Contractors and councils who mow road embankments, dykes and orchard banks need a remote controlled tracked slope mower, so that nobody has to walk behind a machine where they can slip. The operator stands on level ground and drives, steers and sets the height of cut by radio.

The mower works in wet grass and dust, half a day away from any mains socket; refuelling on site is allowed. It passes through orchard gates, under low branches, and travels on a small trailer. It must stay where it is on the bank when it is stopped or has lost power, yet one person must be able to free it and push it on the flat.

It sells through dealers at about €7,500 before tax, which leaves some €3,000 for material, bought units and labour. Dealers repair it with hand tools and want wearing units from the general trade. The maker is a sheet-metal and welding shop with €10,000 to spend on tooling and nobody to spare for fitting work at assembly.

| Need | Target or limit |
|---|---|
| Yearly volume | 500 |
| Width of cut | 550 mm |
| Height of cut | from 25 mm or less to 150 mm or more |
| Slope, in any direction | 45° for short stretches, 20° for a whole shift |
| Speed on the flat | at least 3.5 km/h |
| Turning | on the spot |
| Size, at any height of cut | at most 1,050 wide, 1,150 long, 600 high (mm) |
| Mass | at most 165 kg |
| Blade tip speed | at most 96.5 m/s (ISO 5395) |
| Emergency stop on the machine | stops tracks and cutter (ISO 13850) |
| Radio range | at least 100 m |

**Design reasoning**

## What the bank asks

I load everything with 150 kg, my rounded tally of the pieces, though the specification aims at 135.

- **Climbing 45°:** 150 × 9.81 × sin 45° = 1,040 N, or 520 N per track. A ten-tooth sprocket at 60 mm pitch has a radius of 10 × 60 / 2π = 95.5 mm, so each needs 50 N m, or 57 with rolling drag (estimated at 7).
- **20° all shift:** 24 + 7 = 31 N m per sprocket.
- **Turning on the spot:** at a friction of 0.7 each track resists with 735 N × 0.7 × 0.634 m / 4 = 82 N m about the vertical. The frame feels this at every turn.

## Where the power comes from, and where it sits

| Choice | Option | Outcome |
|---|---|---|
| Energy | Battery only | About 3.5 kW for 4 h is 14 kWh, or 93 kg at 150 Wh/kg: over half the mass limit |
| | Engine with two hydrostatic drives | Two reversing units and oil lines for 500 machines a year; parking brakes still needed |
| | **Engine for the cutter, generator for electric tracks** | Chosen: each track reverses by itself and gets its power by cable |
| Engine's place | On the frame | A belt or shaft must follow the deck over 150 mm of lift |
| | **On the deck** | Chosen: the crankshaft carries the blade. The lift carries 15 kg more |
| Sprocket | At idler height, z 98 | The motor's axis would lie at z 140, inside the deck's sweep |
| | **Raised, z 288** | Chosen: the motor's underside is at z 286, and the deck's top never passes 266 |

The engine stands open in a well in the top cover and reaches 532 mm with the deck fully up. A hood over it, with the 103 mm beacon on top, would exceed the 600 mm limit.

## Width and footing

The width is a sum: 550 cut, deck 572, walls 636 outside, tracks 100 wide on 820 centres, 920 in all. The blade keeps 7 mm from each skirt.

The ground contact runs from the front idler axle to the rear one, 634 mm. With the centre of mass estimated 360 behind the front axle and, with the deck fully up, 249 high, nose-up balance depends on the rear axle: (634 − 360) / 249 gives 48°, which keeps a tenth in hand at 45°. With the track beams 53 mm further forward only 232 mm would lie behind the centre of mass, and the mower would tip at 43°. So the beams sit that far back, the rear idler sits 8 mm from the outer end of its slots, and track stretch is taken up mainly in front, where the adjuster has 23 mm left. The wheels are unsprung, which serves the price.

## Force needed and force available

| Axis | Needs | Has |
|---|---|---|
| Sprocket | 57 N m at 45°, 31 at 20° | Motor 1.75 N m × 25 × 0.94 = 41 rated, 85 peak |
| Parking | 50 N m at 45° | Brake 4 N m × 25 = 100 |
| Lift, per actuator | 461 N × 0.23 m / 2 / 0.0965 m = 549 N at the top | 1,500 N, self-locking |
| Cutter | About 10 N m assumed for mowing, and up to about 4.5 for the generator | Engine 15 N m: only 0.5 over a guess, so not shown to suffice. Mowing torque is to be measured in wet grass; if it is higher, a stronger engine is needed |

Two spur stages, 17:85 and 16:80, give 25:1, and 3,000 rpm becomes 120 at the sprocket. At the brake's 100 N m the last wheel's teeth carry 100 / 0.06 = 1,670 N, and with a form factor of 2.5 the bending stress is 1,670 × 2.5 / (15 × 1.5) = 186 MPa. With 890 N of peak pull and 1 kN of assumed track tension, the outer bearing takes 1.9 × 91 / 54.5 = 3.2 kN from the track; a 6205 has a static rating near 7.8.

At 20° both motors draw about 975 W, assuming 85% motor efficiency. The regulator gives 28 V × 45 A = 1,260 W. At full speed, climbs beyond about 28° draw on the battery.

## Lifting a deck with its engine

Four arms of 230 mm carry the deck and tie rods keep it level. Two 75 mm actuators swing the arms by 40.5°, which puts the blade between 19 and 171 mm. At the top the deck is 5 mm under the lever hubs, so the actuators' stroke ends there.

Each pivot of the arms is a steel sleeve in bronze bushes, clamped by an M10. The end float absorbs the scatter of welded parts, so nobody has to fit them by hand.

## The frame under turning

The track beams hang outside the walls on channels with gussets. A sill inside each wall leads the twist to a corner upright. The sill is 25 wide and butts on a 40 mm face, so the upright has a 4 mm wall where the frame's other tubes have 2.

## Pieces

| Pieces | Material | Process | What it asks of the shape |
|---|---|---|---|
| Walls, bulkhead, box, covers, beams | S235, 1.5 to 4 mm | laser, bent where needed; the frame welded | blanks that unfold flat |
| Deck | S355, 4 mm | laser, bend, weld | two welded rear corners |
| Sills, uprights | S355 tube | sawn | square ends |
| Idlers, rollers | cast iron | sand cast, turned | 2° draft |
| Gear case, cover | A356 | sand cast, milled | flat joint, draft |
| Gears, shafts | 42CrMo4 | turned, teeth hobbed | run-out for the hob |
| Sprocket | S355, 15 mm | laser, on a turned hub | flat profile |
| Sleeves | 11SMnPb30 | turned | plain steps |
| Pulleys, blade hub | C45 | turned, broached | through keyways |
| Blade | wear steel, 450 HB | laser, bent, ground | symmetrical arms |
| Flaps | DC01, 1.5 mm | punched, curled | one repeated piece |

The castings need only sand patterns. Dies for the gear case and its cover would not fit €10,000.

## Bought units and leads

Engine, generator, motors, brakes, actuators, tracks, bearings and switchgear come from the trade. Two 12 V, 12 Ah lead-acid blocks are enough because the generator carries the shift; lithium would save a few kilograms but cost more, so the price aim decides for lead-acid.

One fused rail, through key and stop button, feeds the contactor's coil, the driver's enable with both brakes, and the ignition relay. The button's second contact earths the ignition directly. The aerial stands on the cover, outside the steel box.

Five leads reach the deck. They hang in two loops, clipped under the cover and on the deck, that roll as the deck moves. The recoil cord follows on its own spring reel.

## Assembly and service

Weld and coat the frame; fit wheels, gearboxes, motors and levers. Hang the deck bare, so a straight driver reaches its pivot screws from the middle. Then come generator, engine, pulleys, belt, guard and blade, followed by links, tracks, electrics, covers and bumper.

Once its brake is off, a motor comes off by four long screws from its tail, and the gearbox's joint stays closed. With blade, hub and guard removed, the generator slides 25 mm forward to free the belt. A knob on each brake releases the track for pushing.

## Check against the brief

| Target | Verdict |
|---|---|
| 500 a year | Served by the processes, which need no casting dies or injection moulds; the shop's capacity is to be tested |
| Cut 550 mm | Met: the blade is 550 across its tips |
| Height of cut | Met: 19 to 171 mm, for 25 to 150 |
| 45° across and nose down | Balance met: about 58° across and 55° nose down by estimate, with the deck fully up, the worst case |
| 45° nose up | Balance met by estimate: it holds to about 48° with the deck at the top, 274 / 249, and to about 55° with the deck down. That keeps a tenth in hand for the estimated centre of mass; the balance is to be tested |
| Torque at 45° | Met for short stretches: 57 of 85 N m peak |
| Grip at 45° | **Missed by estimate:** it takes a friction of 1.0, and the 0.7 that I assume for turning holds only to 35°. The tracks need steel spikes before release, to be tested on wet grass; they load the frame more at each turn. Their number and length have to be worked out by pulling trials, since each spike must sink in under its share of the 1,040 N that presses the tracks on the bank |
| Engine's oil and fuel supply on slopes | To be tested, at 20° for a shift and at 45° for short stretches, float bowl included. If its maker doesn't allow 45°, another engine is needed |
| Stays put when stopped, can be pushed | Brakes met: 100 N m against 50; the pushing force is to be tested |
| 20° all shift | Met by calculation for the motors: 31 of 41 N m. The fatigue life of the gears' flanks has to be worked out; if it is short, the teeth must be hardened |
| Speed | Met: 120 × 0.6 m = 72 m/min, 4.3 km/h against 3.5 |
| Turning on the spot | Met: about 26 N m per sprocket on the flat, or 34 of the rated 41 at the spikes' friction of 1.0 ((26 − 7) / 0.7 + 7) |
| Size | Met: 920 wide, about 1,005 long over bolt heads and hinges, 536 high, within 1,050, 1,150 and 600 |
| Mass | To be weighed with clutch and spikes: 135 kg specified, about 149 by tally without them |
| Tip speed | Met at 3,200 rpm: π × 0.55 × 3,200 / 60 = 92 m/s. The limit lies at 3,350 rpm, so the governor's setting is to be checked on each engine |
| Emergency stop | Wired to stop both; the blade's run-down is to be tested |
| Half a day without mains | To be tested, with refuelling |
| Wet grass and dust | The box has foam seals and filtered vents; spray and dust trials must show that they keep its electrics dry and clean |
| Repair with hand tools | Blade, belt and motors come off by their bolts; the wheel bearings are pressed in, so changing them with a drift has to be tried |
| Radio range | To be tested |
| Price | Not costed. Served by lead-acid blocks, unsprung wheels and sheet steel; clutch and spikes add to it. Patterns, welding jigs and the flap's press tool have yet to be priced against the €10,000 |

The blade has neither clutch nor brake, so it turns whenever the engine does, even at a hand start. An electric clutch with a brake must go between crankshaft and blade before release; whether one fits the 53 mm between pulley and blade (z 170 to 117), or the blade must sit lower and lose height of cut, is to be checked. The model doesn't have the spikes or the clutch with its brake yet.

Trade-offs, the last two still open:
- There is no dump resistor. On long descents the tracks must slow down to spare the battery.
- The front axles sit further back with the beams. At the sharp foot of a 45° bank the deck must be up to a cut of about 50 mm or more, for below that its skirts meet the slope before the tracks do. Buyers must be asked whether they cut lower there; if so, the deck's whole front must be set back, flaps included, for with only the skirts cut back its apron would meet the slope below about 44 mm.
- The joint of sill and upright has an estimated life of 64,000 pairs of full-grip turns at a friction of 0.7, or about 22,000 at the 1.0 that spikes must give (64,000 × 0.7³), still to be tested. How many turns a working life holds has to be settled first; if it is more, the joint needs a gusset on top of the sill, which can't be wider because the deck passes 4 mm from it.

design.py (build123d, millimetres) builds the pieces and their assembly, and ends with product, the parts list, where each made piece names the folder of its shop programs. Its other words: bodies: what moves as one, the first standing still; joins: how the copies of a body hold; joints: a tree, each at 0 in the pose drawn; loops: pins that close a linkage; couples: gears, screws, belts and cables; cables: drawn only; order: each copy with the way it comes from, and how far; show: about six seconds of the product at work; yearly: how many are made in a year; spec: the ratings, loads, sizes and flows of such a product; drives: what moves each axis; tools: tool points with their payload. Part 1 of 5:

FILE: design.py
"""Remote controlled tracked slope mower, 550 mm cut. x runs across to the machine's left, y rearward, z up."""
import functools
import math

from build123d import *


SIDES = (1, -1)  # left, right
ENDS = (-1, 1)  # front, rear
X, Y, Z = Vector(1, 0, 0), Vector(0, 1, 0), Vector(0, 0, 1)
CLEAR = {3: 3.4, 4: 4.5, 5: 5.5, 6: 6.6, 8: 9, 10: 11, 16: 17}  # clearance holes by thread
ON_BASE = (Align.CENTER, Align.CENTER, Align.MIN)
CORNER_GAP = 0.5  # between two flanges that are welded to a corner
EDGE_BREAK = 0.3  # the sheet pieces that are too large to tumble are brushed on both sides after the laser
WASHER_6, WASHER_8, WASHER_10, WASHER_16, HEAVY_WASHER = (6.4, 12, 1.6), (8.4, 16, 1.6), (10.5, 20, 2), (17, 30, 3), (10.5, 25, 4)  # ISO 7089 and DIN 7349: bore, outside, thickness

# Rubber track 100 x 60 x 32 and its wheels
TRACK_X, TRACK_W, TRACK_PITCH, TRACK_LINKS = 410, 100, 60, 32
CARCASS, TREAD, CORD, RIDGE_W, RIDGE_H = 9, 11, 4.5, 26, 14.5  # the cords lie CORD outside the running face, in the carcass on both sides of the pockets
SIPES, SIPE_PITCH, SIPE_W, SIPE_DEEP = 3, 6, 2, 2.5  # in the shoulder of each lug
GUIDE_GAP, GUIDE_W, GUIDE_L, GUIDE_H = 28, 12, 26, 28
POCKET_W, POCKET_L, POCKET_DEEP = 20, 30, 12.5  # for the sprocket's teeth
IDLER_D, ROLLER_D, RIM_W, RIM_T, WEB_T = 156, 128, 24, 8, 7
WHEEL_HUB_D, WHEEL_HUB_W, WHEEL_LIP_D, WHEEL_DRAFT = 61, 54, 40, 2
WHEEL_BEARING = (20, 47, 14)  # 6204-2RS: bore, outside, width
WHEEL_SPACER_L, SLEEVE_D, SLEEVE_BORE, SLEEVE_SPIGOT, SLEEVE_SPIGOT_D = 12, 26, 16.5, 13, 19.98
IDLER_COLLAR, ROLLER_COLLAR = 9, 13.5  # of the sleeves: the stack is 0.5 narrower than its fork, or 1 than the beam
CIRCLIP_SLOT = 1.85  # DIN 472, 47, which asks 3.8 of land beyond the groove
BEAM_Y, IDLER_REACH = 355, {-1: 308, 1: 326}  # the beam is set well back, and the rear idler in its slots, against rearing
AXLE_Z, ROLLER_Z = TREAD + CARCASS + IDLER_D / 2, TREAD + CARCASS + ROLLER_D / 2
SPROCKET_Y, SPROCKET_Z, SPROCKET_TEETH, SPROCKET_T = 490, 288, 10, 15
SPROCKET_R = SPROCKET_TEETH * TRACK_PITCH / (2 * math.pi) - CORD
TOOTH_H, TOOTH_FOOT, TOOTH_TIP = 12, 24, 16
WINDOWS, WINDOW_IN, WINDOW_OUT, SPOKE_W = 5, 30, 69, 18
HUB_D, HUB_BORE, HUB_FLANGE_D, HUB_FROM, HUB_TO = 40, 20, 50, 74, 112
CASTLE_HEX_H, CASTLE_H, CROWN_D, CROWN_SLOT, CROWN_PIN_D = 13, 19, 22, 4.5, 4  # DIN 935 M16
CROWN_PIN_Z = HUB_TO + WASHER_16[2] + CASTLE_HEX_H + 2.5

# Track beam and adjusters
BEAM_W, BEAM_T, BEAM_TOP, BEAM_BOTTOM = 76, 4, 135, 66
BEAM_WEB_HALF, BEAM_NOSE_R, BEAM_NOSE_AT = 322, 29, 326
SLOT_IN, SLOT_OUT = 252, 334
FORK_OPENING, FORK_FROM, ROLLER_WINDOW = 40, 124, (34, 104)
LUG_AT, LUG_T, LUG_W, ADJUSTER_Z = 108, 10, 44, 154
AXLE_PLAY = 1.5  # of the fork between the beam's cheeks, for the scatter of brake and weld, until the axle's nut draws them in
YOKE_T, YOKE_W, YOKE_REACH, YOKE_RISE, YOKE_EYE_R, YOKE_TAB_W = 4, BEAM_W - 2 * BEAM_T - AXLE_PLAY, 118, 27, 20, 36
YOKE_PLATE_T, YOKE_LIFT, YOKE_HOLE = 10, 0.5, 12  # the plate's shoulders rise by YOKE_LIFT and bear under the beam's web, so the screw is only pressed
ADJUSTER_L, ADJUSTER_ENTERS = 120, 6
OUTRIGGER_Y, OUTRIGGER_T, OUTRIGGER_BOTTOM = (200, 500), 4, 78
GUSSET_Y, GUSSET_T, GUSSET_W, GUSSET_H = (212, 340), 4, 36, 100

# Frame
WALL_X, WALL_T, WALL_TOP, WALL_BOTTOM, RAIL_X = 318, 3, 346, 75, 295
WALL_FRONT, WALL_STEP, WALL_REAR, RAIL_END = -113, 192, 705, 498
NOSE_T, NOSE_W, NOSE_Z = 10, 28, (272, 345)
FRONT_TUBE_D, TUBE_WALL, FRONT_TUBE_AT = 25, 2, (-88, 326)
REAR_TUBE = 40  # square, under the box and down each rear corner
UPRIGHT_WALL = 4  # EN 10219 tube, heavier than the rest, for the narrower sill butts on its face
SILL_W, SILL_H = 25, 55  # inside each wall, behind its outrigger: leads the track's twist into the rear tube
DOUBLER_T, DOUBLER_FRONT, DOUBLER_TOP, WALL_REAR_TOP = 4, 380, 338, 310  # carries the gearbox
BUMPER_H, BUMPER_D, BUMPER_Z, BUMPER_HALF, BUMPER_SWEEP, BUMPER_END_L, CAP_T = 55, 25, 316, 382, 35, 84, 2
BUMPER_BOLT_X, BUMPER_BOLT_PITCH = 303, 30
CRUSH_TUBE_D, CRUSH_TUBE_HOLE, CRUSH_TUBE_L = 18, 18.5, BUMPER_D - TUBE_WALL  # round each bolt
BUMPER_Y = WALL_FRONT - NOSE_T - BUMPER_D / 2

# Track drive; z runs outward from the wall, x along the line of the three shafts
DRIVE_TILT = 20
FIRST_STAGE, SECOND_STAGE, SECOND_SHIFT, BACKLASH = (1, 17, 85), (1.5, 16, 80), 0.3, 0.08  # module, pinion, wheel
COUNTER_AT = SECOND_STAGE[0] * (SECOND_STAGE[1] + SECOND_STAGE[2]) / 2
MOTOR_AT = COUNTER_AT + FIRST_STAGE[0] * (FIRST_STAGE[1] + FIRST_STAGE[2]) / 2
RATIO = FIRST_STAGE[2] / FIRST_STAGE[1] * SECOND_STAGE[2] / SECOND_STAGE[1]
CASE_R, CASE_END_R, CASE_WALL, CASE_DRAFT, CAST_FILLET = 70, 50, 6, 2, 3
CASE_FACE, CASE_CEILING, CASE_TOP, CASE_BOSS_TOP, SNOUT_END, SNOUT_R = 6, 25, 30, 38, 72, 35
END_FLOAT = 0.3  # the cover's seats are so much deeper than the bearings reach
PAN_R, PAN_END_R, PAN_WALL, PAN_FLOOR, MOTOR_FACE, PAD_H, TAIL_BOSS_R = 52, 45, 5.5, -13, -22, 1, 24
CASE_LUG_R, DOWEL_LUG_R, DOWEL_LUG_TOP, DOWEL_D, CASE_TAP_DEEP = 10, 7, 20, 5, 18
WALL_LUGS = [(-68, 39), (-68, -39), (0, -78), (106, -61)]  # these four bolts also hold the gearbox to the wall
TOP_LUGS = [(0, 78), (106, 61)]
DOWELS = [(52, 66), (52, -66)]
MAIN_BEARING, MAIN_BEARING_Z = (25, 52, 15), 48  # 6205
TAIL_BEARING, TAIL_BEARING_Z = (17, 35, 10), -4  # 6003
COUNTER_BEARING, COUNTER_BEARING_Z = (12, 28, 8), (-18, 25)  # 6001
OUTPUT_WHEEL_Z, COUNTER_WHEEL_Z, COUNTER_PINION_Z = (8, 23), (-7, 5), (5, 24)
OUTPUT_SEAT_D, OUTPUT_COLLAR_D, COUNTER_SEAT_D, GEAR_PRESS = 22, 30, 15, 0.03
SHAFT_END, SHAFT_THREAD, THREAD_FROM, RELIEF_D, RELIEF_W = 137, 16, 110, 13, 4
WHEEL_KEY, SPROCKET_KEY, COUNTER_KEY, CRANK_KEY = (6, 6, 14), (6, 6, 32), (5, 5, 12), (8, 7, 50)  # DIN 6885 A
WHEEL_KEY_Z, SPROCKET_KEY_Z, COUNTER_KEY_Z = 14.5, 92.5, -2
KEY_PLAY, SEAT_PRESS = 0.03, 0.02  # keys are h9; the seats of wheel and main bearings are N7, the small ones H7
KEY_DEPTHS = {4: (2.5, 1.8), 5: (3, 2.3), 6: (3.5, 2.8), 8: (4, 3.3)}  # in the shaft, in the hub
MOTOR_D, MOTOR_L, MOTOR_SPIGOT, MOTOR_PCD, MOTOR_SHAFT = 88, 120, 40, 72, 14
MOTOR_SINK_D, MOTOR_SINK = 9.5, 8  # four long screws hold the motor from its tail, so it comes off a closed gearbox

# Deck lift
PIVOT_Y, PIVOT_Z, PIVOT_D, PIVOT_FIT, PIVOT_HOLE = (-8, 304), 291, 16, 0.05, 10.5  # each pivot is a sleeve, clamped between heavy washers by an M10
LEVER_X, LEVER_T, LEVER_LEAN = 272, 8, 14
LEVER_TUBE_R, TIE_R, LEVER_R = 36, 65, 110
ARM_R, ARM_DROOP = 230, 12
LEVER_HUB, LEVER_TIP, CRANK_TIP, ARM_TIP = 20, 13, 11, 17
BOSS_D, BOSS_SPIGOT, BUSH_D, BUSH_L, BUSH_FLANGE_D, BUSH_FLANGE = 30, 26, 20, 12, 24, 2
PIVOT_PLAY, HANGER_PLAY = 1, 0.5  # each way, for the scatter of the welded frame, levers and deck
PIN_D, PIN_HOLE = 8, 8.3
CHEEK_T, CHEEK_GAP, CHEEK_W, CHEEK_REACH = 4, 26, 24, 26
POST_X, POST_T, POST_BACK = 300, LEVER_T, 30  # its inner face leaves the tie rod room to go in
POST_PAD = (15, 100, 8)  # under the rail: spreads the post's moment along the wall
ACTUATOR_X, ACTUATOR_PIN, ACTUATOR_SHUT, ACTUATOR_STROKE = (LEVER_X + POST_X) / 2, (199, 388), 185, 75
ROD_D, ROD_L, ACTUATOR_NOSE, ACTUATOR_MOTOR_Y = 20, 140, 156, 41
TIE_D, TIE_BEND, TIE_TAIL, TIE_THREAD, TIE_ENGAGED = 8, 10, 6, 35, 12

# Deck and cutter
DECK_HALF, DECK_T, DECK_TOP, DECK_BOTTOM, DECK_FRONT, DECK_REAR = 286, 4, 207, 100, -70, 642
APRON_ANGLE, APRON_L = 40, 20
FLAPS, FLAP_W, FLAP_PITCH, FLAP_T, FLAP_DROP, FLAP_CURL, FLAP_WRAP, FLAP_HANG = 5, 100, 104, 1.5, 88, 4.5, 270, 7
RIB_L, RIB_W, RIB_H, RIB_X, RIB_DOWN = 52, 3, 3, 32, 50
FLAP_ROD_AT, FLAP_ROD_L = (-56, 185), 590
FLAP_SPACER_D, FLAP_SPACER_BORE, FLAP_SPACER_L = 12, 9, 23  # keep the flaps together
ENGINE_Y, PLATE_T, PLATE_HALF, FOOT_PCD = 340, 6, 115, 203
ENGINE_Z = DECK_TOP + PLATE_T
DECK_LUG_T, DECK_LUG_FOOT = 6, 64
CRANK_D, CRANK_SHOULDER, CRANK_END, CRANK_SPIGOT = 25, 196, 131, 50
CUT_D, BLADE_W, BLADE_T, BLADE_Z, EDGE_L, EDGE_ANGLE, EDGE_LAND = 550, 60, 5, 112, 110, 30, 0.5
WING_FROM, WING_TO, WING_L, WING_ANGLE = 175, 270, 25, 25  # turned up behind each edge, to lift the grass
BLADE_HUB_D, BLADE_FLANGE_D, BLADE_FLANGE_T, BLADE_BOLT_R = 40, 76, 10, 29
BELT_Z, PULLEY_BOTTOM, PULLEY_RIM, PULLEY_BOSS_D = 180, 170, 20, 44
GROOVE_DEEP, GROOVE_ANGLE = 12, 34  # ISO 4183, section A, for pulleys up to 118
GENERATOR_D, GENERATOR_H, GENERATOR_SHAFT, GENERATOR_EAR = 120, 108, 17, 74
SLACK_OFF, TAKE_UP = 25, 15  # the generator slides so far toward the engine and away from it
GENERATOR_KEY = (5, 5, 20)
GUARD_T, GUARD_HALF, GUARD_BOTTOM, GUARD_Y, GUARD_BOLT_X, GUARD_BOLT_Y = 1.5, 60, 156, (276, 612), 74, (296, 440)

# Top cover and electrical box
COVER_SHEET, COVER_TOP, COVER_FRONT, COVER_KNEE, COVER_REAR, COVER_SLOPE = 1.5, 433, 295, 540, 645, 11
WELL_HALF, WELL_BACK, WELL_CHAMFER, COVER_LIP, LEG_X, FOOT_L = 168, 12, 30, 12, 294, 32
FOOT_BOLT, TAB_BOLT, TAB_W = (303, 274), (255, 412), 36
BEACON_AT, BEACON_D, BEACON_H, BEACON_PCD = (-155, 585), 92, 102, 64
GRIP_HALF, GRIP_BEND, GRIP_TIP, GRIP_R, GRIP_D = 61, 35, (102, 46), 50, 17
AERIAL_AT, AERIAL_H = (-288, 585), 90
THROTTLE_AT, THROTTLE_PIVOT, THROTTLE_SCREWS, THROTTLE_SWING = (295, 598), 22, 56, 22
BULKHEAD_Y, BULKHEAD_T = 663, 2
BOX_Y = BULKHEAD_Y + BULKHEAD_T
BOX_HALF, BOX_T, BOX_BOTTOM, BOX_TOP, BOX_REAR = 280, 1.5, 268, 443, 836
BOX_FLOOR = BOX_BOTTOM + BOX_T
LID_HALF, LID_FRONT, LID_KNEE, LID_SLOPE, LID_LIP, HINGE_Z, HINGE_X = 281, 655, 729, 31, 11, 344, 170
SEAL_T, SEAL_GAP, LID_SEAL_W, SEAM_SEAL_W = 3, 2, 8, 18  # foam, and the gap between box and lid that it is squeezed into
CATCH_AT, CATCH_EAR, CATCH_PIN_D, CATCH_REACH, CATCH_TRAVEL, CATCH_BARREL = (692, 424), 9, 6, 8, 6, 12  # on the right side, y and z
VENT_AT, VENT_RINGS, VENT_SLOT = (718, 374), (13, 23, 33), 5
FILTER_T, FILTER_OPENING, FILTER_RIB_PITCH = 3.5, 74, 18  # behind both vents
SWITCH_DOWN, STOP_X, KEY_X, METER_X, SWITCH_HOLE, KEY_NOTCH, METER_HOLE = 99, 65, 130, 205, 22.5, (3.4, 13), (45, 26)
SOCKET_AT, SOCKET_D = (METER_X, 45), 16  # GX16, for the charger
BATTERY, BATTERY_X, BATTERY_Y = (98, 151, 95), (-201, -103), 747  # 12 V 12 Ah block
STRAP_T, STRAP_W, STRAP_FOOT, STRAP_LIP, STRAP_Y = 2, 25, 20, 16, 775
PAD, PAD_SQUEEZED = (40, 20, 3), 2  # foam between strap and battery
DIN_RAIL_AT, DIN_RAIL_L, DIN_RAIL_SCREWS, FUSE_X, BREAKER_X = (53, 770), 130, 114, (-5.5, 39.5), (8, 26)
TERMINAL_X, TERMINAL_W, TERMINAL_WAYS = 80, 72, (-28, -14, 0, 14, 28)
DRIVER_AT, DRIVER_SCREWS = (190, 774), (118, 70)
RECEIVER_AT, RECEIVER_SCREWS = (30, 713), 58
CONTACTOR_AT, CONTACTOR_SCREWS = (10, 338), 60  # on the bulkhead, x and z
REGULATOR_AT, REGULATOR_SCREWS = (-125, 402), 94  # on the bulkhead's front
BOARD_AT, BOARD, BOARD_SCREWS, STANDOFF_L, STANDOFF_D = (172, 390), (130, 84, 1.6), (120, 74), 12, 4.2
SMALL_GLAND, LARGE_GLAND = (12, 15, 21, 7, 416), (20, 25, 27, 13, 386)  # thread, spanner, height, bore, z
GLAND_X = (-40, -4, 32, 68, 100)  # the lower row has four large ones and, last, a small one for the stop wire
STOP_GLAND = (*SMALL_GLAND[:-1], LARGE_GLAND[-1])
CLINCH = {5: (6.4, 8.7, 2), 6: (8.7, 11, 4)}  # clinch nuts by thread: shank, body, height
HINGE_NUT_HOLE, TAB_NUT_HOLE, CATCH_HOLE = CLINCH[5][0], CLINCH[6][0], 8.7
CLIP_X, CLIP_DOWN = 235, (30, 190)  # cable clips under the cover's slope
BOARD_PLUGS = {"supply": (50, -14), "engine": (50, 14), "left actuator": (28, 33), "right actuator": (10, 33), "beacon": (-8, 33), "stop": (-25, 33), "fan": (-42, 33), "receiver": (40, -33), "driver": (-30, -33)}

# Service loops: the leads to the deck hang in one loop on each side, from a P-clip under the cover to one on the deck
LOOP_X, LOOP_DOWN, LOOP_DECK_Y = 215, 115, 500  # the upper clip sits so far down the cover's slope
LOOP_FRONT = (300, 325)  # y and z of the loop's foremost point
RETURN_X = 125  # the left loop's leads turn forward on the deck, through a third clip
LARGE_P_CLIP, SMALL_P_CLIP = (20, 17.5, 8.3, 298), (10, 14.5, 5.7, 284)  # bore, from its axis to the stud, the rubber's straight and its arc

# Bought units, to their makers' sizes
ROD_END_FEMALE_D = 8  # bore in the ball (H7)
ROD_END_FEMALE_TH = 8  # thread
ROD_END_FEMALE_B = 12  # ball width
ROD_END_FEMALE_C = 9  # eye width
ROD_END_FEMALE_HEAD = 22  # eye diameter
ROD_END_FEMALE_BALL = 15.88  # ball diameter
ROD_END_FEMALE_H = 36  # ball's centre to the end of the shank
ROD_END_FEMALE_TL = 16  # thread length
ROD_END_FEMALE_NECK = 12.5  # shank diameter
ROD_END_FEMALE_AF = 14  # hexagon across flats
ROD_END_FEMALE_HEX = 5  # hexagon length
CLEVIS_PIN_D = 8  # shank diameter, h11
CLEVIS_PIN_L = 45  # length under the head
CLEVIS_PIN_HEAD = 14  # head diameter
CLEVIS_PIN_K = 3  # head height
CLEVIS_PIN_HOLE = 2  # cross hole: the nominal size of its split pin
CLEVIS_PIN_END = 3.5  # from the cross hole's axis to the pin's end, at least
CLEVIS_PIN_CHAMFER = 2  # length of the end's chamfer, at most
CLEVIS_PIN_EDGE = 1  # chamfer of the head
SMALL_SPLIT_PIN = (1.75, 16, 3.5, 4, 2.5, PIN_D)  # ISO 1234: across both legs, length, the eye's width and height, the long leg's excess, what it goes through
LARGE_SPLIT_PIN = (3.6, 32, 7.1, 8, 4, CROWN_D)
SPLIT_PIN_OPEN = 60  # angle by which each leg is bent
SHAFT_SEAL_D = 25  # shaft diameter
SHAFT_SEAL_OD = 40  # outer diameter, of the housing's bore
SHAFT_SEAL_W = 7  # width
SHAFT_SEAL_DUST = 1  # dust lips: 0 for type A, 1 for type AS
SPRING_BRAKE_OD = 87  # coil body's diameter
SPRING_BRAKE_L = 36.3  # length from the mounting face
SPRING_BRAKE_PCD = 72  # circle of the three mounting screws
SPRING_BRAKE_HOLE = 4.3  # hole for a mounting screw
SPRING_BRAKE_SLEEVE = 8  # diameter of the spacer sleeves round the screws
SPRING_BRAKE_SKIRT = 1.7  # wall round disc and armature, which seals on the motor's tail
SPRING_BRAKE_STEM = (12, 8)  # diameter and length of the hand release's stem
SPRING_BRAKE_DISC = 6  # friction disc's thickness
SPRING_BRAKE_PLATE = 5  # armature plate's thickness
SPRING_BRAKE_GAP = 0.2  # air gap when braked
SPRING_BRAKE_BORE = 11  # hub's bore, H7
SPRING_BRAKE_KEY = 4  # keyway's width
SPRING_BRAKE_KH = 1.8  # keyway's depth in the hub
SPRING_BRAKE_HUB = 24  # hub's outer diameter
SPRING_BRAKE_HL = 18  # hub's length
SPRING_BRAKE_WIRE = 1.6  # lead's outer diameter
TORQUE_HINGE_L = 50  # length along the pin
TORQUE_HINGE_W = 50  # width, open flat
TORQUE_HINGE_T = 6  # leaf thickness
TORQUE_HINGE_K = 13  # barrel diameter
TORQUE_HINGE_PIN = 6  # pin diameter
TORQUE_HINGE_HAND = 1  # 1 left: the fixed leaf at the left, seen from the front with the longer barrel at the bottom; -1 right
TORQUE_HINGE_SPLIT = 31  # length of the fixed leaf's barrel
TORQUE_HINGE_PX = 30  # screw pitch across the pin
TORQUE_HINGE_PY = 30  # screw pitch along the pin
TORQUE_HINGE_HOLE = 5.3  # screw hole
TORQUE_HINGE_SINK = 10.6  # countersink diameter
EMERGENCY_STOP_D = 22  # threaded body in the hole
EMERGENCY_STOP_COLLAR = 29.5  # collar diameter
EMERGENCY_STOP_COLLAR_H = 11  # collar height
EMERGENCY_STOP_HEAD = 30  # mushroom head diameter
EMERGENCY_STOP_HEAD_H = 19  # head height
EMERGENCY_STOP_RISE = 39  # head's top above the panel, without a key
EMERGENCY_STOP_TRAVEL = 5  # travel to the latch
EMERGENCY_STOP_KEY_D = 0  # lock barrel in the head, 0 for twist release
EMERGENCY_STOP_PANEL = BOX_T  # panel thickness that it is drawn for
EMERGENCY_STOP_MAX_PANEL = 5  # thickest panel
EMERGENCY_STOP_NUT = 29  # fixing ring diameter
EMERGENCY_STOP_NUT_H = 6  # fixing ring height
EMERGENCY_STOP_DEEP = 47  # depth behind the panel's front, without solder tabs
EMERGENCY_STOP_BLOCK_W = 10  # width of one contact block
EMERGENCY_STOP_BLOCK_L = 38  # length of the contact blocks
EMERGENCY_STOP_BLOCKS = 2  # contact blocks side by side
EMERGENCY_STOP_SCREW = 5.5  # head of a terminal screw, turned from behind (0: solder tabs)
EMERGENCY_STOP_TERM_W = 0  # solder tab's width (0: screw terminals)
EMERGENCY_STOP_TERM_T = 0  # solder tab's thickness
EMERGENCY_STOP_TERM_L = 0  # solder tab's length
KEY_SELECTOR_SWITCH_BEZEL = 30  # bezel diameter
KEY_SELECTOR_SWITCH_RIM = 9  # bezel height above the panel
KEY_SELECTOR_SWITCH_FACE = 19  # diameter of the turning part in the bezel
KEY_SELECTOR_SWITCH_TALL = 42  # highest point above the panel
KEY_SELECTOR_SWITCH_DRAWN = 45
KEY_SELECTOR_SWITCH_PANEL = BOX_T  # panel thickness that the nut is drawn for
KEY_SELECTOR_SWITCH_BLOCKS = 2  # contact blocks, side by side
KEY_SELECTOR_SWITCH_DEPTH = 45  # depth behind the panel's front, without wires
FAN_S = 80  # side of the square frame
FAN_T = 25  # depth of the frame
FAN_P = 71.5  # pitch of the four screw holes
FAN_HOLE = 4.3  # screw hole
FAN_FL = 4  # thickness of each of the two flanges
FAN_BORE = 76.4  # air duct's inner diameter
FAN_HUB = 35  # rotor hub's diameter
FAN_BLADES = 7  # blades
FAN_ARMS = 4  # struts that hold the motor
FAN_ARM = 3  # depth of the struts
FAN_WIRE = 1.4  # lead's outer diameter
V_BELT_W = 13  # width across the top
V_BELT_H = 8  # height
V_BELT_PITCH_H = 3.3  # pitch line below the top
V_BELT_D1 = 80  # pitch diameter of pulley 1
V_BELT_D2 = 100  # pitch diameter of pulley 2
V_BELT_C = 203.4  # distance between the pulleys' axes
INTERNAL_CIRCLIP_T = 1.75  # ring thickness
INTERNAL_CIRCLIP_LUG = 6.4  # height of the lugs, across the ring
INTERNAL_CIRCLIP_B = 4.4  # ring's width opposite the gap
INTERNAL_CIRCLIP_HOLE = 2.5  # plier holes
INTERNAL_CIRCLIP_GROOVE = 49.5  # groove diameter
INTERNAL_CIRCLIP_GAP = 7.3  # gap between the lugs, fitted
P_CLIP_W = 15  # width of the steel band
P_CLIP_T = 1  # thickness of the band
P_CLIP_LEGS = 2.2  # over both legs
P_CLIP_BEND = 1.5  # inner radius of the upper leg's bend
P_CLIP_HOLE = 6.4  # takes the weld stud's flange
P_CLIP_LINER = 1.8  # thickness of the rubber inside the band
P_CLIP_LIP = 0.8  # thickness of the rubber's lips outside it
P_CLIP_WIDE = 17.4  # width over the rubber
WELD_STUD = (4, 25, 5.5, 1)  # ISO 13918 PT: thread, length, the flange's diameter and height
CLIP_SPACER = (4.3, 8, 15)  # bore, outside, length; it lifts the nut to where a socket clears the clip


def polar(r, degrees, about=(0, 0)):
    return about[0] + r * math.cos(math.radians(degrees)), about[1] + r * math.sin(math.radians(degrees))


def grid(about, pitch_x, pitch_y=None):
    """Two places in a row, or the four corners of a rectangle."""
    return [(about[0] + i * pitch_x / 2, about[1] + j * (pitch_y or 0) / 2) for j in ((-1, 1) if pitch_y else (0,)) for i in (-1, 1)]


def at(point, z=Z, x=None):
    return Location(Plane(point, x_dir=x, z_dir=z))


def drive_point(u, v):
    """y and z of a point of the left gearbox."""
    return polar(v, DRIVE_TILT + 90, polar(u, DRIVE_TILT, (SPROCKET_Y, SPROCKET_Z)))


LEVER_PIN, TIE_PIN, LEVER_TUBE = (polar(r, 90 + LEVER_LEAN) for r in (LEVER_R, TIE_R, LEVER_TUBE_R))
ARM_PIN = polar(ARM_R, -ARM_DROOP)
ROD_PIN = (PIVOT_Y[0] + LEVER_PIN[0], PIVOT_Z + LEVER_PIN[1])
ACTUATOR_L = math.dist(ROD_PIN, ACTUATOR_PIN)
HANGER_Z = PIVOT_Z + ARM_PIN[1]
DECK_LUG_X = LEVER_X - LEVER_T - BUSH_FLANGE - HANGER_PLAY - HEAVY_WASHER[2]
BOSS_L = WALL_X - LEVER_X - HEAVY_WASHER[2] - PIVOT_PLAY - BUSH_FLANGE
PIVOT_SLEEVE_L, HANGER_SLEEVE_L = BOSS_L + 2 * (BUSH_FLANGE + PIVOT_PLAY), BUSH_L + 2 * HANGER_PLAY
TIE_X = LEVER_X + 2 * WASHER_8[2] + ROD_END_FEMALE_B / 2
TIE_LEG = TIE_X - LEVER_X + LEVER_T + TIE_TAIL
SILL_BOTTOM = BEAM_TOP - SILL_H
UPRIGHT_L = BOX_BOTTOM - REAR_TUBE - SILL_BOTTOM
TIE_L = PIVOT_Y[1] - PIVOT_Y[0] - ROD_END_FEMALE_H + TIE_ENGAGED
GENERATOR_Y = ENGINE_Y + V_BELT_C
ENGINE_BOLTS = [polar(FOOT_PCD / 2, a) for a in (30, 150, 270)]
GUARD_BOLTS = [(s * GUARD_BOLT_X, y) for y in GUARD_BOLT_Y for s in SIDES]
MOTOR_SCREWS = [polar(MOTOR_PCD / 2, a) for a in (45, 135, 225, 315)]
BRAKE_SCREWS = [polar(SPRING_BRAKE_PCD / 2, a) for a in (90, 210, 330)]
BEACON_SCREWS = [polar(BEACON_PCD / 2, a) for a in (90, 210, 330)]
STRAP_X = sum(BATTERY_X) / 2
STRAP_BOLTS = grid((STRAP_X, STRAP_Y), 2 * BATTERY[0] + 28)
FAN_SCREWS = grid(VENT_AT, FAN_P, FAN_P)
HINGE_SCREW_X = [s * HINGE_X + i * TORQUE_HINGE_PY / 2 for s in SIDES for i in (-1, 1)]
LID_SLOPE_L = (BOX_REAR - LID_KNEE - 2 * BOX_T) / math.cos(math.radians(LID_SLOPE))
LID_REAR_TOP = BOX_TOP - 2 * BOX_T - LID_SLOPE_L * math.sin(math.radians(LID_SLOPE))
TRACK_WHEELS = [*[(BEAM_Y + e * IDLER_REACH[e], AXLE_Z, IDLER_D / 2) for e in ENDS], (SPROCKET_Y, SPROCKET_Z, SPROCKET_R)]


# ---------------------------------------------------------------- sketches and features that pieces share

def outline(*corners):
    """A face through corners (x, y), or (x, y, radius) where the corner is rounded."""
    points, ends, edges = [Vector(c[0], c[1]) for c in corners], [], []
    for k, corner in enumerate(corners):
        here = points[k]
        back, ahead = (points[k - 1] - here).normalized(), (points[(k + 1) % len(points)] - here).normalized()
        radius, half = corner[2] if len(corner) > 2 else 0, math.radians(back.get_angle(ahead)) / 2
        ends.append((here + back * (radius / math.tan(half)), here + (back + ahead).normalized() * (radius / math.sin(half) - radius), here + ahead * (radius / math.tan(half))) if radius else (here,))
    for k, end in enumerate(ends):
        if (end[0] - ends[k - 1][-1]).length > 1e-6:
            edges.append(Edge.make_line(ends[k - 1][-1], end[0]))
        if len(end) > 1:
            edges.append(Edge.make_three_point_arc(*end))
    return Face(Wire(edges))


def tangents(discs):
    """For discs (x, y, r) listed anticlockwise: the direction of the outward normal of the tangent that leaves each."""
    return [math.degrees(math.atan2(b[1] - a[1], b[0] - a[0]) - math.acos((a[2] - b[2]) / math.dist(a[:2], b[:2]))) for a, b in zip(discs, [*discs[1:], discs[0]])]


def hull(*discs):
    """The face inside a belt laid round discs (x, y, r), listed anticlockwise."""
    leaves, edges = tangents(discs), []
    for k, disc in enumerate(discs):
        ahead, wrap = discs[(k + 1) % len(discs)], (leaves[k] - leaves[k - 1]) % 360
        edges.append(Edge.make_three_point_arc(*(polar(disc[2], leaves[k] - f * wrap, disc) for f in (1, 0.5, 0))))
        edges.append(Edge.make_line(polar(disc[2], leaves[k], disc), polar(ahead[2], leaves[k], ahead)))
    return Face(Wire(edges))


def gear_face(module, teeth, shift=0.0):
    """Involute spur teeth of 20 degrees, the first one on +x."""
    pitch, pressure = module * teeth / 2, math.radians(20)
    base, tip, root = pitch * math.cos(pressure), pitch + module * (1 + shift), pitch - module * (1.25 - shift)
    involute = lambda a: math.tan(a) - a
    half = lambda r: math.degrees((module * (math.pi / 2 + 2 * shift * math.tan(pressure)) - BACKLASH) / (2 * pitch) + involute(pressure) - involute(math.acos(min(base / r, 1))))
    low, step, edges = max(base, root), 360 / teeth, []
    for k in range(teeth):
        for way in (-1, 1):
            edges.append(Edge.make_three_point_arc(*(polar(r, k * step + way * half(r)) for r in (low, (low + tip) / 2, tip))))
            if low > root:
                edges.append(Edge.make_line(*(polar(r, k * step + way * half(low)) for r in (root, low))))
        edges.append(Edge.make_three_point_arc(*(polar(tip, k * step + way * half(tip)) for way in (-1, 0, 1))))
        edges.append(Edge.make_three_point_arc(*(polar(root, k * step + a) for a in (half(low), step / 2, step - half(low)))))
    return Face(Wire(edges))


def holes(places, d):
    """Round holes in the sketch that is open."""
    with Locations(*places):
        Circle(d / 2, mode=Mode.SUBTRACT)


def turned(*profile, mode=Mode.ADD, about=(0, 0)):
    """Revolves a profile of (radius, z) about an upright axis."""
    revolve(Pos(*about) * (Plane.XZ * outline(*profile)), Axis((*about, 0), Z), mode=mode)


def rod(d, low, high, places=((0, 0),), mode=Mode.ADD):
    """Upright cylinders between two heights."""
    with Locations(*[(x, y, low) for x, y in places]):
        Cylinder(d / 2, high - low, align=ON_BASE, mode=mode)


def block(xs, ys, zs, radius=0, mode=Mode.ADD):
    """A box between the given limits, with its upright edges rounded."""
    face = outline(*[(x, y, radius) for x, y in ((xs[0], ys[0]), (xs[1], ys[0]), (xs[1], ys[1]), (xs[0], ys[1]))])
    extrude(Pos(0, 0, zs[0]) * face, amount=zs[1] - zs[0], dir=Z, mode=mode)


def sheet_edge(origin, out, up):
    """The edge of a sheet where a bend starts: y points out of the sheet, z through it."""
    return Plane(origin, x_dir=out.cross(up), z_dir=up)


def fold(edge, start, end, angle, t, radius=None):
    """Adds a bend along the edge's x, up for a positive angle, and gives the plane of the flat that follows."""
    radius = radius or t
    axis = Axis(edge.from_local_coords((0, 0, t + radius if angle > 0 else -radius)), edge.x_dir * math.copysign(1, angle))
    revolve(Face(Wire.make_polygon([edge.from_local_coords(p) for p in ((start, 0, 0), (end, 0, 0), (end, 0, t), (start, 0, t))])), axis, abs(angle))
    return Plane(axis.position + (edge.origin - axis.position).rotate(Axis((0, 0, 0), axis.direction), abs(angle)), x_dir=edge.x_dir, z_dir=edge.z_dir.rotate(Axis((0, 0, 0), axis.direction), abs(angle)))


def further(plane, length):
    return Plane(plane.from_local_coords((0, length, 0)), x_dir=plane.x_dir, z_dir=plane.z_dir)


def flange(edge, start, end, angle, t, length, corner=0, bolts=(), d=0, radius=None):
    """A bend and a plain flat after it, with holes; gives the edge at its far end."""
    plane = fold(edge, start, end, angle, t, radius)
    with BuildSketch(plane) as flat:
        add(outline((start, 0), (end, 0), (end, length, corner), (start, length, corner)))
        if bolts:
            holes(bolts, d)
    extrude(flat.sketch, amount=t, dir=plane.z_dir)
    return further(plane, length)


def end_wall(edge, half, wide, angle, t, length, bolts=(), d=0):
    """A flange that widens after its bend, to meet its neighbours in welded corners."""
    plane = fold(edge, -half, half, angle, t)
    right = [(half, 0), (half, t), (wide, t), (wide, length)]
    with BuildSketch(plane) as flat:
        add(outline(*right, *[(-x, y) for x, y in right[::-1]]))
        if bolts:
            holes(bolts, d)
    extrude(flat.sketch, amount=t, dir=plane.z_dir)


def break_edges(sheet, t, width, shortest=5):
    """Chamfers the cut edges of the sheet piece that is open, on both sides; round holes, and reliefs under so many thicknesses long, stay square."""
    if width:
        rims = [face for face in sheet.faces() if math.isclose(face.area, t * (sum(edge.length for edge in face.edges()) / 2 - t), abs_tol=0.01)]
        chamfer([edge for face in rims for edge in face.edges() if edge.length > shortest * t], width)


def keyseat(key, shaft_d, z):
    """Sinks a round-ended key's seat into a shaft, on its +x side."""
    with BuildSketch(Plane((shaft_d / 2 - KEY_DEPTHS[key[0]][0], 0, z), x_dir=Z, z_dir=X)) as seat:
        SlotOverall(key[2], key[0])
    extrude(seat.sketch, amount=key[1], dir=X, mode=Mode.SUBTRACT)


def keyway_reach(key, bore):
    return bore / 2 + KEY_DEPTHS[key[0]][1]


def keyway(key, bore, low, high):
    block((0, keyway_reach(key, bore)), (-key[0] / 2, key[0] / 2), (low, high), mode=Mode.SUBTRACT)


def tapped(d, pitch, depth, z, places):
    """Blind tapped holes that rise from z: the thread, then the tap drill with its point."""
    core, drilled = (d - pitch) / 2, depth + 3 * pitch
    for place in places:
        turned((0, z), (d / 2, z), (d / 2, z + depth), (core, z + depth), (core, z + drilled), (0, z + drilled + 0.6 * core), mode=Mode.SUBTRACT, about=place)


# ---------------------------------------------------------------- frame

def gearbox_opening():
    """In the sketch that is open, of y and z: the gearbox's cover reaches through, between its four bolts."""
    add(hull((*drive_point(COUNTER_AT, 0), PAN_R + 2), (*drive_point(MOTOR_AT, 0), PAN_END_R + 2)), mode=Mode.SUBTRACT)
    add(hull(*[(*drive_point(u, 0), TAIL_BOSS_R + 2) for u in (0, COUNTER_AT)]), mode=Mode.SUBTRACT)
    holes([drive_point(*p) for p in WALL_LUGS], CLEAR[8])


def make_left_wall(edge_break=EDGE_BREAK):
    top, outer = WALL_TOP - 2 * WALL_T, WALL_X - WALL_T
    with BuildPart() as wall:
        with BuildSketch(Plane.YZ.offset(outer)):
            add(outline((WALL_FRONT, top), (WALL_FRONT, NOSE_Z[0]), (-100, 262, 20), (WALL_STEP, 232, 22), (WALL_STEP, WALL_BOTTOM, 8), (WALL_REAR, WALL_BOTTOM, 8),
                        (WALL_REAR, BOX_BOTTOM), (BOX_Y + 14, BOX_BOTTOM), (BOX_Y + 14, WALL_REAR_TOP, 3), (RAIL_END + 10, WALL_REAR_TOP), (RAIL_END + 10, top - 4), (RAIL_END, top - 4), (RAIL_END, top)))
            gearbox_opening()
            holes([(y, PIVOT_Z) for y in PIVOT_Y], BOSS_SPIGOT + 0.3)
        extrude(amount=WALL_T)
        flange(sheet_edge((outer, 0, top), Z, X), WALL_FRONT, RAIL_END, -90, WALL_T, outer - WALL_T - RAIL_X, bolts=[(FOOT_BOLT[1], outer - WALL_T - FOOT_BOLT[0])], d=CLEAR[6])
        break_edges(wall, WALL_T, edge_break)
    return wall.part


def make_right_wall(edge_break=EDGE_BREAK):
    with BuildPart() as wall:
        add(mirror(make_left_wall(edge_break), Plane.YZ, mode=Mode.PRIVATE))
    return wall.part


def make_nose_plate():
    with BuildPart() as plate:
        with BuildSketch():
            add(outline((-NOSE_W / 2, NOSE_Z[0] - BUMPER_Z, 3), (NOSE_W / 2, NOSE_Z[0] - BUMPER_Z, 3), (NOSE_W / 2, NOSE_Z[1] - BUMPER_Z, 4), (-NOSE_W / 2, NOSE_Z[1] - BUMPER_Z, 4)))
            holes([(0, i * BUMPER_BOLT_PITCH / 2) for i in (-1, 1)], 10)  # tapped M10
        extrude(amount=NOSE_T)
    return plate.part


def round_tube(length):
    with BuildPart() as tube:
        with BuildSketch():
            Circle(FRONT_TUBE_D / 2)
            Circle(FRONT_TUBE_D / 2 - TUBE_WALL, mode=Mode.SUBTRACT)
        extrude(amount=length / 2, both=True)
    return tube.part


def make_front_tube():
    return round_tube(2 * (WALL_X - WALL_T))


def box_section(w, h, wall=TUBE_WALL):
    with BuildSketch() as section:
        RectangleRounded(w, h, 2 * wall)
        RectangleRounded(w - 2 * wall, h - 2 * wall, wall, mode=Mode.SUBTRACT)
    return section.sketch


def make_rear_tube():
    with BuildPart() as tube:
        extrude(box_section(REAR_TUBE, REAR_TUBE), amount=WALL_X - WALL_T, both=True)
    return tube.part


def make_upright():
    with BuildPart() as tube:
        extrude(box_section(REAR_TUBE, REAR_TUBE, UPRIGHT_WALL), amount=UPRIGHT_L)
    return tube.part


def make_sill():
    with BuildPart() as tube:
        extrude(box_section(SILL_W, SILL_H), amount=BOX_Y - OUTRIGGER_Y[0])
    return tube.part


def make_doubler():
    """Its sketch is y and z."""
    with BuildPart() as plate:
        with BuildSketch():
            add(outline((DOUBLER_FRONT, BEAM_TOP), (BULKHEAD_Y, BEAM_TOP), (BULKHEAD_Y, WALL_REAR_TOP), (RAIL_END, WALL_REAR_TOP), (RAIL_END, DOUBLER_TOP, 4), (DOUBLER_FRONT, DOUBLER_TOP, 20)))
            gearbox_opening()
        extrude(amount=DOUBLER_T)
    return plate.part


def make_bulkhead(edge_break=EDGE_BREAK):
    """The frame's rear plate, and the front wall of the box; its sketch is x and z."""
    inner, bottom = WALL_X - WALL_T, BOX_BOTTOM - REAR_TUBE + 8
    with BuildPart() as plate:
        with BuildSketch():
            half = [(inner, bottom), (inner, 350, 8), (BOX_HALF + 3, 408), (BOX_HALF + 3, 426, 2), (BOX_HALF, 426), (BOX_HALF, BOX_TOP - BOX_T - SEAL_GAP)]
            add(outline(*half, *[(-c[0], *c[1:]) for c in half[::-1]]))
            for (d, *_, z), places in ((SMALL_GLAND, GLAND_X), (LARGE_GLAND, GLAND_X[:4]), (STOP_GLAND, GLAND_X[4:])):
                holes([(x, z) for x in places], d + 0.4)
            holes(grid((0, TAB_BOLT[1]), 2 * TAB_BOLT[0]), CLEAR[6])
            holes(grid(CONTACTOR_AT, CONTACTOR_SCREWS) + grid(REGULATOR_AT, REGULATOR_SCREWS), CLEAR[5])
            holes(grid(BOARD_AT, *BOARD_SCREWS), STANDOFF_D)
        extrude(amount=BULKHEAD_T)
        break_edges(plate, BULKHEAD_T, edge_break)
    return plate.part


def make_beam(edge_break=EDGE_BREAK):
    """A channel, open downward, about the middle of its length on the floor."""
    half, bend = BEAM_W / 2 - 2 * BEAM_T, BEAM_TOP - 2 * BEAM_T
    deep, nose, end = bend - BEAM_BOTTOM, bend - BEAM_BOTTOM - 2 * BEAM_NOSE_R, BEAM_NOSE_AT + BEAM_NOSE_R
    with BuildPart() as beam:
        with BuildSketch(Plane.XY.offset(BEAM_TOP - BEAM_T)):
            Rectangle(2 * half, 2 * BEAM_WEB_HALF)
            RectangleRounded(*ROLLER_WINDOW, 4, mode=Mode.SUBTRACT)
            with Locations(*[(0, s * (FORK_FROM + 150)) for s in SIDES]):
                RectangleRounded(FORK_OPENING, 300, 4, mode=Mode.SUBTRACT)
        extrude(amount=BEAM_T)
        for s in SIDES:
            with BuildSketch(fold(sheet_edge((s * half, 0, BEAM_TOP - BEAM_T), X * s, Z), -BEAM_WEB_HALF, BEAM_WEB_HALF, -90, BEAM_T)):
                add(outline((-BEAM_WEB_HALF, 0), (BEAM_WEB_HALF, 0), (BEAM_WEB_HALF, nose), (end, nose, BEAM_NOSE_R), (end, deep, BEAM_NOSE_R),
                            (-end, deep, BEAM_NOSE_R), (-end, nose, BEAM_NOSE_R), (-BEAM_WEB_HALF, nose)))
                with Locations(*[(i * (SLOT_IN + SLOT_OUT) / 2, bend - AXLE_Z) for i in (-1, 1)]):
                    SlotCenterToCenter(SLOT_OUT - SLOT_IN, CLEAR[16], mode=Mode.SUBTRACT)
                holes([(0, bend - ROLLER_Z)], CLEAR[16])
            extrude(amount=BEAM_T)
        break_edges(beam, BEAM_T, edge_break)
    return beam.part


def make_outrigger():
    """The channel between wall and beam."""
    w, half = TRACK_X - BEAM_W / 2 - WALL_X, (OUTRIGGER_Y[1] - OUTRIGGER_Y[0]) / 2 - 2 * OUTRIGGER_T
    with BuildPart() as channel:
        with BuildSketch(Plane.XY.offset(-OUTRIGGER_T)):
            Rectangle(w, 2 * half)
        extrude(amount=OUTRIGGER_T)
        for s in SIDES:
            flange(sheet_edge((0, s * half, -OUTRIGGER_T), Y * s, Z), -w / 2, w / 2, -90, OUTRIGGER_T, BEAM_TOP - 2 * OUTRIGGER_T - OUTRIGGER_BOTTOM)
    return channel.part


def make_gusset():
    with BuildPart() as gusset:
        with BuildSketch(Plane.XY.offset(-GUSSET_T / 2)):
            add(outline((6, 0), (GUSSET_W, 0), (GUSSET_W, 8), (8, GUSSET_H), (0, GUSSET_H), (0, 6)))
        extrude(amount=GUSSET_T)
    return gusset.part


def make_tension_lug():
    low = BEAM_TOP - ADJUSTER_Z
    with BuildPart() as lug:
        with BuildSketch():
            add(outline((-LUG_W / 2, low), (LUG_W / 2, low), (LUG_W / 2, LUG_W / 2, LUG_W / 2), (-LUG_W / 2, LUG_W / 2, LUG_W / 2)))
            holes([(0, 0)], 10)  # tapped M10
        extrude(amount=LUG_T)
    return lug.part


def make_pivot_boss():
    """Welded into the wall; z runs inward from the wall's outer face."""
    with BuildPart() as boss:
        bore, spigot, body = BUSH_D / 2, BOSS_SPIGOT / 2, BOSS_D / 2
        turned((bore + 0.5, 0), (spigot - 0.5, 0), (spigot, 0.5), (spigot, WALL_T), (body, WALL_T), (body, BOSS_L - 1), (body - 1, BOSS_L), (bore + 0.5, BOSS_L), (bore, BOSS_L - 0.5), (bore, 0.5))
    return boss.part


def make_actuator_post():
    """About the actuator's rear pin; its sketch is y and z."""
    low = WALL_TOP - ACTUATOR_PIN[1]
    with BuildPart() as post:
        with BuildSketch():
            add(outline((-LEVER_TIP, low), (POST_BACK, low), (POST_BACK, LEVER_TIP + 1, 4), (-LEVER_TIP, LEVER_TIP + 1, 10)))
            holes([(0, 0)], PIN_HOLE)
        extrude(amount=POST_T)
    return post.part


def make_post_pad():
    """Welded all round, to the rail and to the wall's bend."""
    with BuildPart() as pad:
        with BuildSketch():
            RectangleRounded(*POST_PAD[:2], 4)
        extrude(amount=POST_PAD[2])
    return pad.part


def make_fork_cheek():
    """Makes a fork of a lever or post: about the pin, whose plate lies below z = 0; the web is at +y."""
    with BuildPart() as cheek:
        with BuildSketch(Plane.XY.offset(CHEEK_GAP)):
            add(outline((-CHEEK_W / 2, -CHEEK_W / 2, CHEEK_W / 2), (CHEEK_W / 2, -CHEEK_W / 2, CHEEK_W / 2), (CHEEK_W / 2, CHEEK_REACH - 2 * CHEEK_T), (-CHEEK_W / 2, CHEEK_REACH - 2 * CHEEK_T)))
            holes([(0, 0)], PIN_HOLE)
        extrude(amount=CHEEK_T)
        flange(sheet_edge((0, CHEEK_REACH - 2 * CHEEK_T, CHEEK_GAP), Y, Z), -CHEEK_W / 2, CHEEK_W / 2, -90, CHEEK_T, CHEEK_GAP - CHEEK_T)
    return cheek.part

def make_bumper_bar():
    """Along z, mitred at both ends; +x is rearward."""
    with BuildPart() as bar:
        extrude(box_section(BUMPER_D, BUMPER_H), amount=BUMPER_HALF + BUMPER_D, both=True)
        for s in SIDES:
            split(bisect_by=Plane((0, 0, s * BUMPER_HALF), z_dir=(math.tan(math.radians(BUMPER_SWEEP / 2)), 0, s)), keep=Keep.BOTTOM)
        for d, way in ((CLEAR[10], -1), (CRUSH_TUBE_HOLE, 1)):
            with BuildSketch(Plane.YZ):
                with Locations(*grid((0, 0), BUMPER_BOLT_PITCH, 2 * BUMPER_BOLT_X)):
                    Circle(d / 2)
            extrude(amount=way * BUMPER_D, mode=Mode.SUBTRACT)
    return bar.part


def make_crush_tube():
    with BuildPart() as tube:
        rod(CRUSH_TUBE_D, 0, CRUSH_TUBE_L)
        rod(CLEAR[10], 0, CRUSH_TUBE_L, mode=Mode.SUBTRACT)
    return tube.part


def make_bumper_end():
    with BuildPart() as end:
        extrude(Pos(0, 0, -BUMPER_D) * box_section(BUMPER_D, BUMPER_H), amount=BUMPER_END_L + BUMPER_D)
        split(bisect_by=Plane((0, 0, 0), z_dir=(-math.tan(math.radians(BUMPER_SWEEP / 2)), 0, 1)), keep=Keep.TOP)
    return end.part


def make_bumper_cap():
    with BuildPart() as cap:
        with BuildSketch():
            RectangleRounded(BUMPER_D, BUMPER_H, 2 * TUBE_WALL)
        extrude(amount=CAP_T)
    return cap.part


# ---------------------------------------------------------------- running gear

def wheel_outside(d):
    """Half the section of a cast wheel, from the crown of its rim to its hub's face."""
    lean = math.tan(math.radians(WHEEL_DRAFT))
    rim, hub = d / 2 - RIM_T, WHEEL_HUB_D / 2
    return [(d / 2, RIM_W / 2 - 1), (d / 2 - 1, RIM_W / 2), (rim, RIM_W / 2, 2), (rim - 2 * lean * RIM_W / 2, WEB_T / 2, 4), (hub, WEB_T / 2, 4), (hub - lean * (WHEEL_HUB_W - WEB_T) / 2, WHEEL_HUB_W / 2)]


def track_wheel(d):
    """Two bearings go in from +z, against a lip, and a circlip follows."""
    half, seat, pair = WHEEL_HUB_W / 2, (WHEEL_BEARING[1] - SEAT_PRESS) / 2, WHEEL_SPACER_L / 2 + WHEEL_BEARING[2]
    with BuildPart() as wheel:
        outside = wheel_outside(d)
        turned(*outside, (seat + 0.5, half), (seat, half - 0.5), (seat, pair + CIRCLIP_SLOT), (INTERNAL_CIRCLIP_GROOVE / 2, pair + CIRCLIP_SLOT), (INTERNAL_CIRCLIP_GROOVE / 2, pair), (seat, pair),
               (seat, -pair), (WHEEL_LIP_D / 2, -pair), (WHEEL_LIP_D / 2, -half), *[(c[0], -c[1], *c[2:]) for c in outside[::-1]])
    return wheel.part


def make_idler():
    return track_wheel(IDLER_D)


def make_roller():
    return track_wheel(ROLLER_D)


def axle_sleeve(collar):
    """Its spigot goes down into the bearing's bore."""
    with BuildPart() as sleeve:
        bore, spigot, outer = SLEEVE_BORE / 2, SLEEVE_SPIGOT_D / 2, SLEEVE_D / 2
        turned((bore, -SLEEVE_SPIGOT), (spigot - 0.5, -SLEEVE_SPIGOT), (spigot, 0.5 - SLEEVE_SPIGOT), (spigot, 0), (outer, 0), (outer, collar), (bore, collar))
    return sleeve.part


def make_idler_sleeve():
    return axle_sleeve(IDLER_COLLAR)


def make_roller_sleeve():
    return axle_sleeve(ROLLER_COLLAR)


def make_bearing_spacer():
    with BuildPart() as spacer:
        rod(SLEEVE_D, -WHEEL_SPACER_L / 2, WHEEL_SPACER_L / 2)
        rod(SLEEVE_BORE, -WHEEL_SPACER_L / 2, WHEEL_SPACER_L / 2, mode=Mode.SUBTRACT)
    return spacer.part


def make_yoke_plate():
    """Bridges the two cheeks of an idler's fork, about the axle's height; the adjuster pushes on its tab."""
    half, tab, rise, shoulder = YOKE_W / 2, YOKE_TAB_W / 2, ADJUSTER_Z - AXLE_Z, BEAM_TOP - BEAM_T - YOKE_LIFT - AXLE_Z
    right = [(half, -YOKE_EYE_R), (half, YOKE_RISE), (half - BEAM_T, shoulder), (tab, shoulder, 1.5), (tab, rise + 15, 8)]
    with BuildPart() as plate:
        with BuildSketch():
            add(outline(*right, *[(-c[0], *c[1:]) for c in right[::-1]]))
            holes([(0, rise)], YOKE_HOLE)
        extrude(amount=YOKE_PLATE_T)
    return plate.part


def make_yoke_cheek():
    """About the axle; the plate is welded on at +x."""
    end = YOKE_REACH - YOKE_PLATE_T
    with BuildPart() as cheek:
        with BuildSketch(Plane.XY.offset(-YOKE_T / 2)):
            add(outline((end, -YOKE_EYE_R), (end, YOKE_RISE), (40, YOKE_RISE, 10), (-YOKE_EYE_R, YOKE_EYE_R, 18), (-YOKE_EYE_R, -YOKE_EYE_R, 18)))
            holes([(0, 0)], CLEAR[16])
        extrude(amount=YOKE_T)
    return cheek.part


def make_sprocket():
    foot = math.degrees(math.asin(TOOTH_FOOT / 2 / SPROCKET_R))
    with BuildSketch() as windows:
        Circle(WINDOW_OUT)
        Circle(WINDOW_IN, mode=Mode.SUBTRACT)
        with PolarLocations(0, WINDOWS):
            Rectangle(SPROCKET_R, SPOKE_W, align=(Align.MIN, Align.CENTER), mode=Mode.SUBTRACT)
        fillet(windows.vertices(), 8)
    with BuildPart() as sprocket:
        with BuildSketch(Plane.XY.offset(-SPROCKET_T / 2)):
            Circle(SPROCKET_R)
            with PolarLocations(0, SPROCKET_TEETH):
                add(outline((SPROCKET_R - 5, 0), polar(SPROCKET_R, -foot), (SPROCKET_R + TOOTH_H, -TOOTH_TIP / 2, 3), (SPROCKET_R + TOOTH_H, TOOTH_TIP / 2, 3), polar(SPROCKET_R, foot)))
            add(windows.sketch, mode=Mode.SUBTRACT)
            holes([(0, 0)], HUB_D + 0.4)
        extrude(amount=SPROCKET_T)
    return sprocket.part


def make_sprocket_hub():
    seat, bore = TRACK_X - WALL_X - SPROCKET_T / 2, HUB_BORE / 2
    with BuildPart() as hub:
        turned((bore + 0.5, HUB_FROM), (HUB_FLANGE_D / 2, HUB_FROM), (HUB_FLANGE_D / 2, seat), (HUB_D / 2, seat), (HUB_D / 2, HUB_TO - 1), (HUB_D / 2 - 1, HUB_TO), (bore, HUB_TO), (bore, HUB_FROM + 0.5))
        keyway(SPROCKET_KEY, HUB_BORE, HUB_FROM, HUB_TO)
    return hub.part


def along_track(distance):
    """The place on the track's running face, so far along its cords from the sprocket's first tooth: x across, y along, z outward."""
    discs = [(y, z, r + CORD) for y, z, r in TRACK_WHEELS]
    leaves, runs = tangents(discs), []
    for k in (2, 0, 1):
        disc, ahead = discs[k], discs[(k + 1) % 3]
        runs.append((math.radians((leaves[k] - leaves[k - 1]) % 360) * disc[2], disc, leaves[k - 1], True))
        runs.append((math.dist(polar(disc[2], leaves[k], disc), polar(ahead[2], leaves[k], ahead)), disc, leaves[k], False))
    loop = sum(run[0] for run in runs)
    left = (distance * loop / (TRACK_LINKS * TRACK_PITCH) + math.radians((DRIVE_TILT + 180 - leaves[1]) % 360 - 180) * discs[2][2]) % loop
    for length, disc, normal, curved in runs:
        if left <= length:
            normal += math.degrees(left / disc[2]) if curved else 0
            point = polar(0 if curved else left, normal + 90, polar(disc[2] - CORD, normal, disc))
            return at((0, *point), (0, *polar(1, normal)), X)
        left -= length


def make_track():
    """Bought: rubber over steel cores and cords, drawn as it lies on its wheels."""
    band = lambda out: Plane.YZ * hull(*[(y, z, r + out) for y, z, r in TRACK_WHEELS])
    edge = TRACK_W / 2
    lugs = []
    for corners in (((edge, -17), (edge, 13), (38, 7), (8, -10), (8, -17), (30, -14)),  # a wedge from one edge
                    ((-edge, -17), (-edge, 13), (-22, 13), (-6, 15), (10, 28), (15, 23), (0, 7), (13, -2), (10, -8), (-8, 1), (-28, -4))):  # a forked one from the other
        with BuildPart() as lug:
            with BuildSketch(Plane.XY.offset(CARCASS - 4)):
                add(outline(*corners))
            extrude(amount=TREAD + 4, dir=Z)
            with Locations(*[(math.copysign(edge - k * SIPE_PITCH, corners[0][0]), 0, CARCASS + TREAD - SIPE_DEEP) for k in range(1, SIPES + 1)]):
                Box(SIPE_W, TRACK_PITCH, SIPE_DEEP, align=ON_BASE, mode=Mode.SUBTRACT)
        lugs.append(lug.part)
    with BuildPart() as guide:
        with BuildSketch(Plane.XY.offset(2)):
            Rectangle(GUIDE_W, GUIDE_L)
        with BuildSketch(Plane.XY.offset(-GUIDE_H)):
            Rectangle(GUIDE_W / 2, GUIDE_L / 3)
        loft()
    links = [k * TRACK_PITCH for k in range(TRACK_LINKS)]
    with BuildPart() as track:
        extrude(band(CARCASS), amount=edge, both=True)
        extrude(band(RIDGE_H), amount=RIDGE_W / 2, both=True)
        add([along_track(s + shift) * lug for s in links for shift, lug in zip((0, TRACK_PITCH / 4), lugs)])
        extrude(band(CARCASS + TREAD), amount=edge, both=True, mode=Mode.INTERSECT)
        extrude(band(0), amount=edge, both=True, mode=Mode.SUBTRACT)
        add([along_track(s + TRACK_PITCH / 2) * Pos(side * (GUIDE_GAP + GUIDE_W) / 2, 0, 0) * guide.part for s in links for side in SIDES])
        with Locations(*[along_track(s) * Pos(0, 0, POCKET_DEEP) for s in links]):
            Box(POCKET_W, POCKET_L, POCKET_DEEP + 3, align=(Align.CENTER, Align.CENTER, Align.MAX), mode=Mode.SUBTRACT)
    return track.part


# ---------------------------------------------------------------- track drive, all

def ears(places, r):
    """Lugs that run square into the case's wall."""
    return [hull((x, y, r), (*polar(r, math.degrees(math.atan2(-y, min(max(x, 0), MOTOR_AT) - x)), (x, y)), r)) for x, y in places]


def case_room():
    return hull((0, 0, CASE_R - CASE_WALL), (MOTOR_AT, 0, CASE_END_R - CASE_WALL))


def pan_room():
    return hull((COUNTER_AT, 0, PAN_R - PAN_WALL), (MOTOR_AT, 0, PAN_END_R - PAN_WALL))


def drafted(faces, z, height):
    """Cast bodies that narrow from their faces at z."""
    for face in faces:
        extrude(Pos(0, 0, z) * (face if face.normal_at().Z * height > 0 else -face), amount=abs(height), taper=CASE_DRAFT)


def cone(r, z, height, place=(0, 0), mode=Mode.ADD):
    turned((0, z), (r, z), (r - abs(height) * math.tan(math.radians(CASE_DRAFT)), z + height), (0, z + height), about=place, mode=mode)
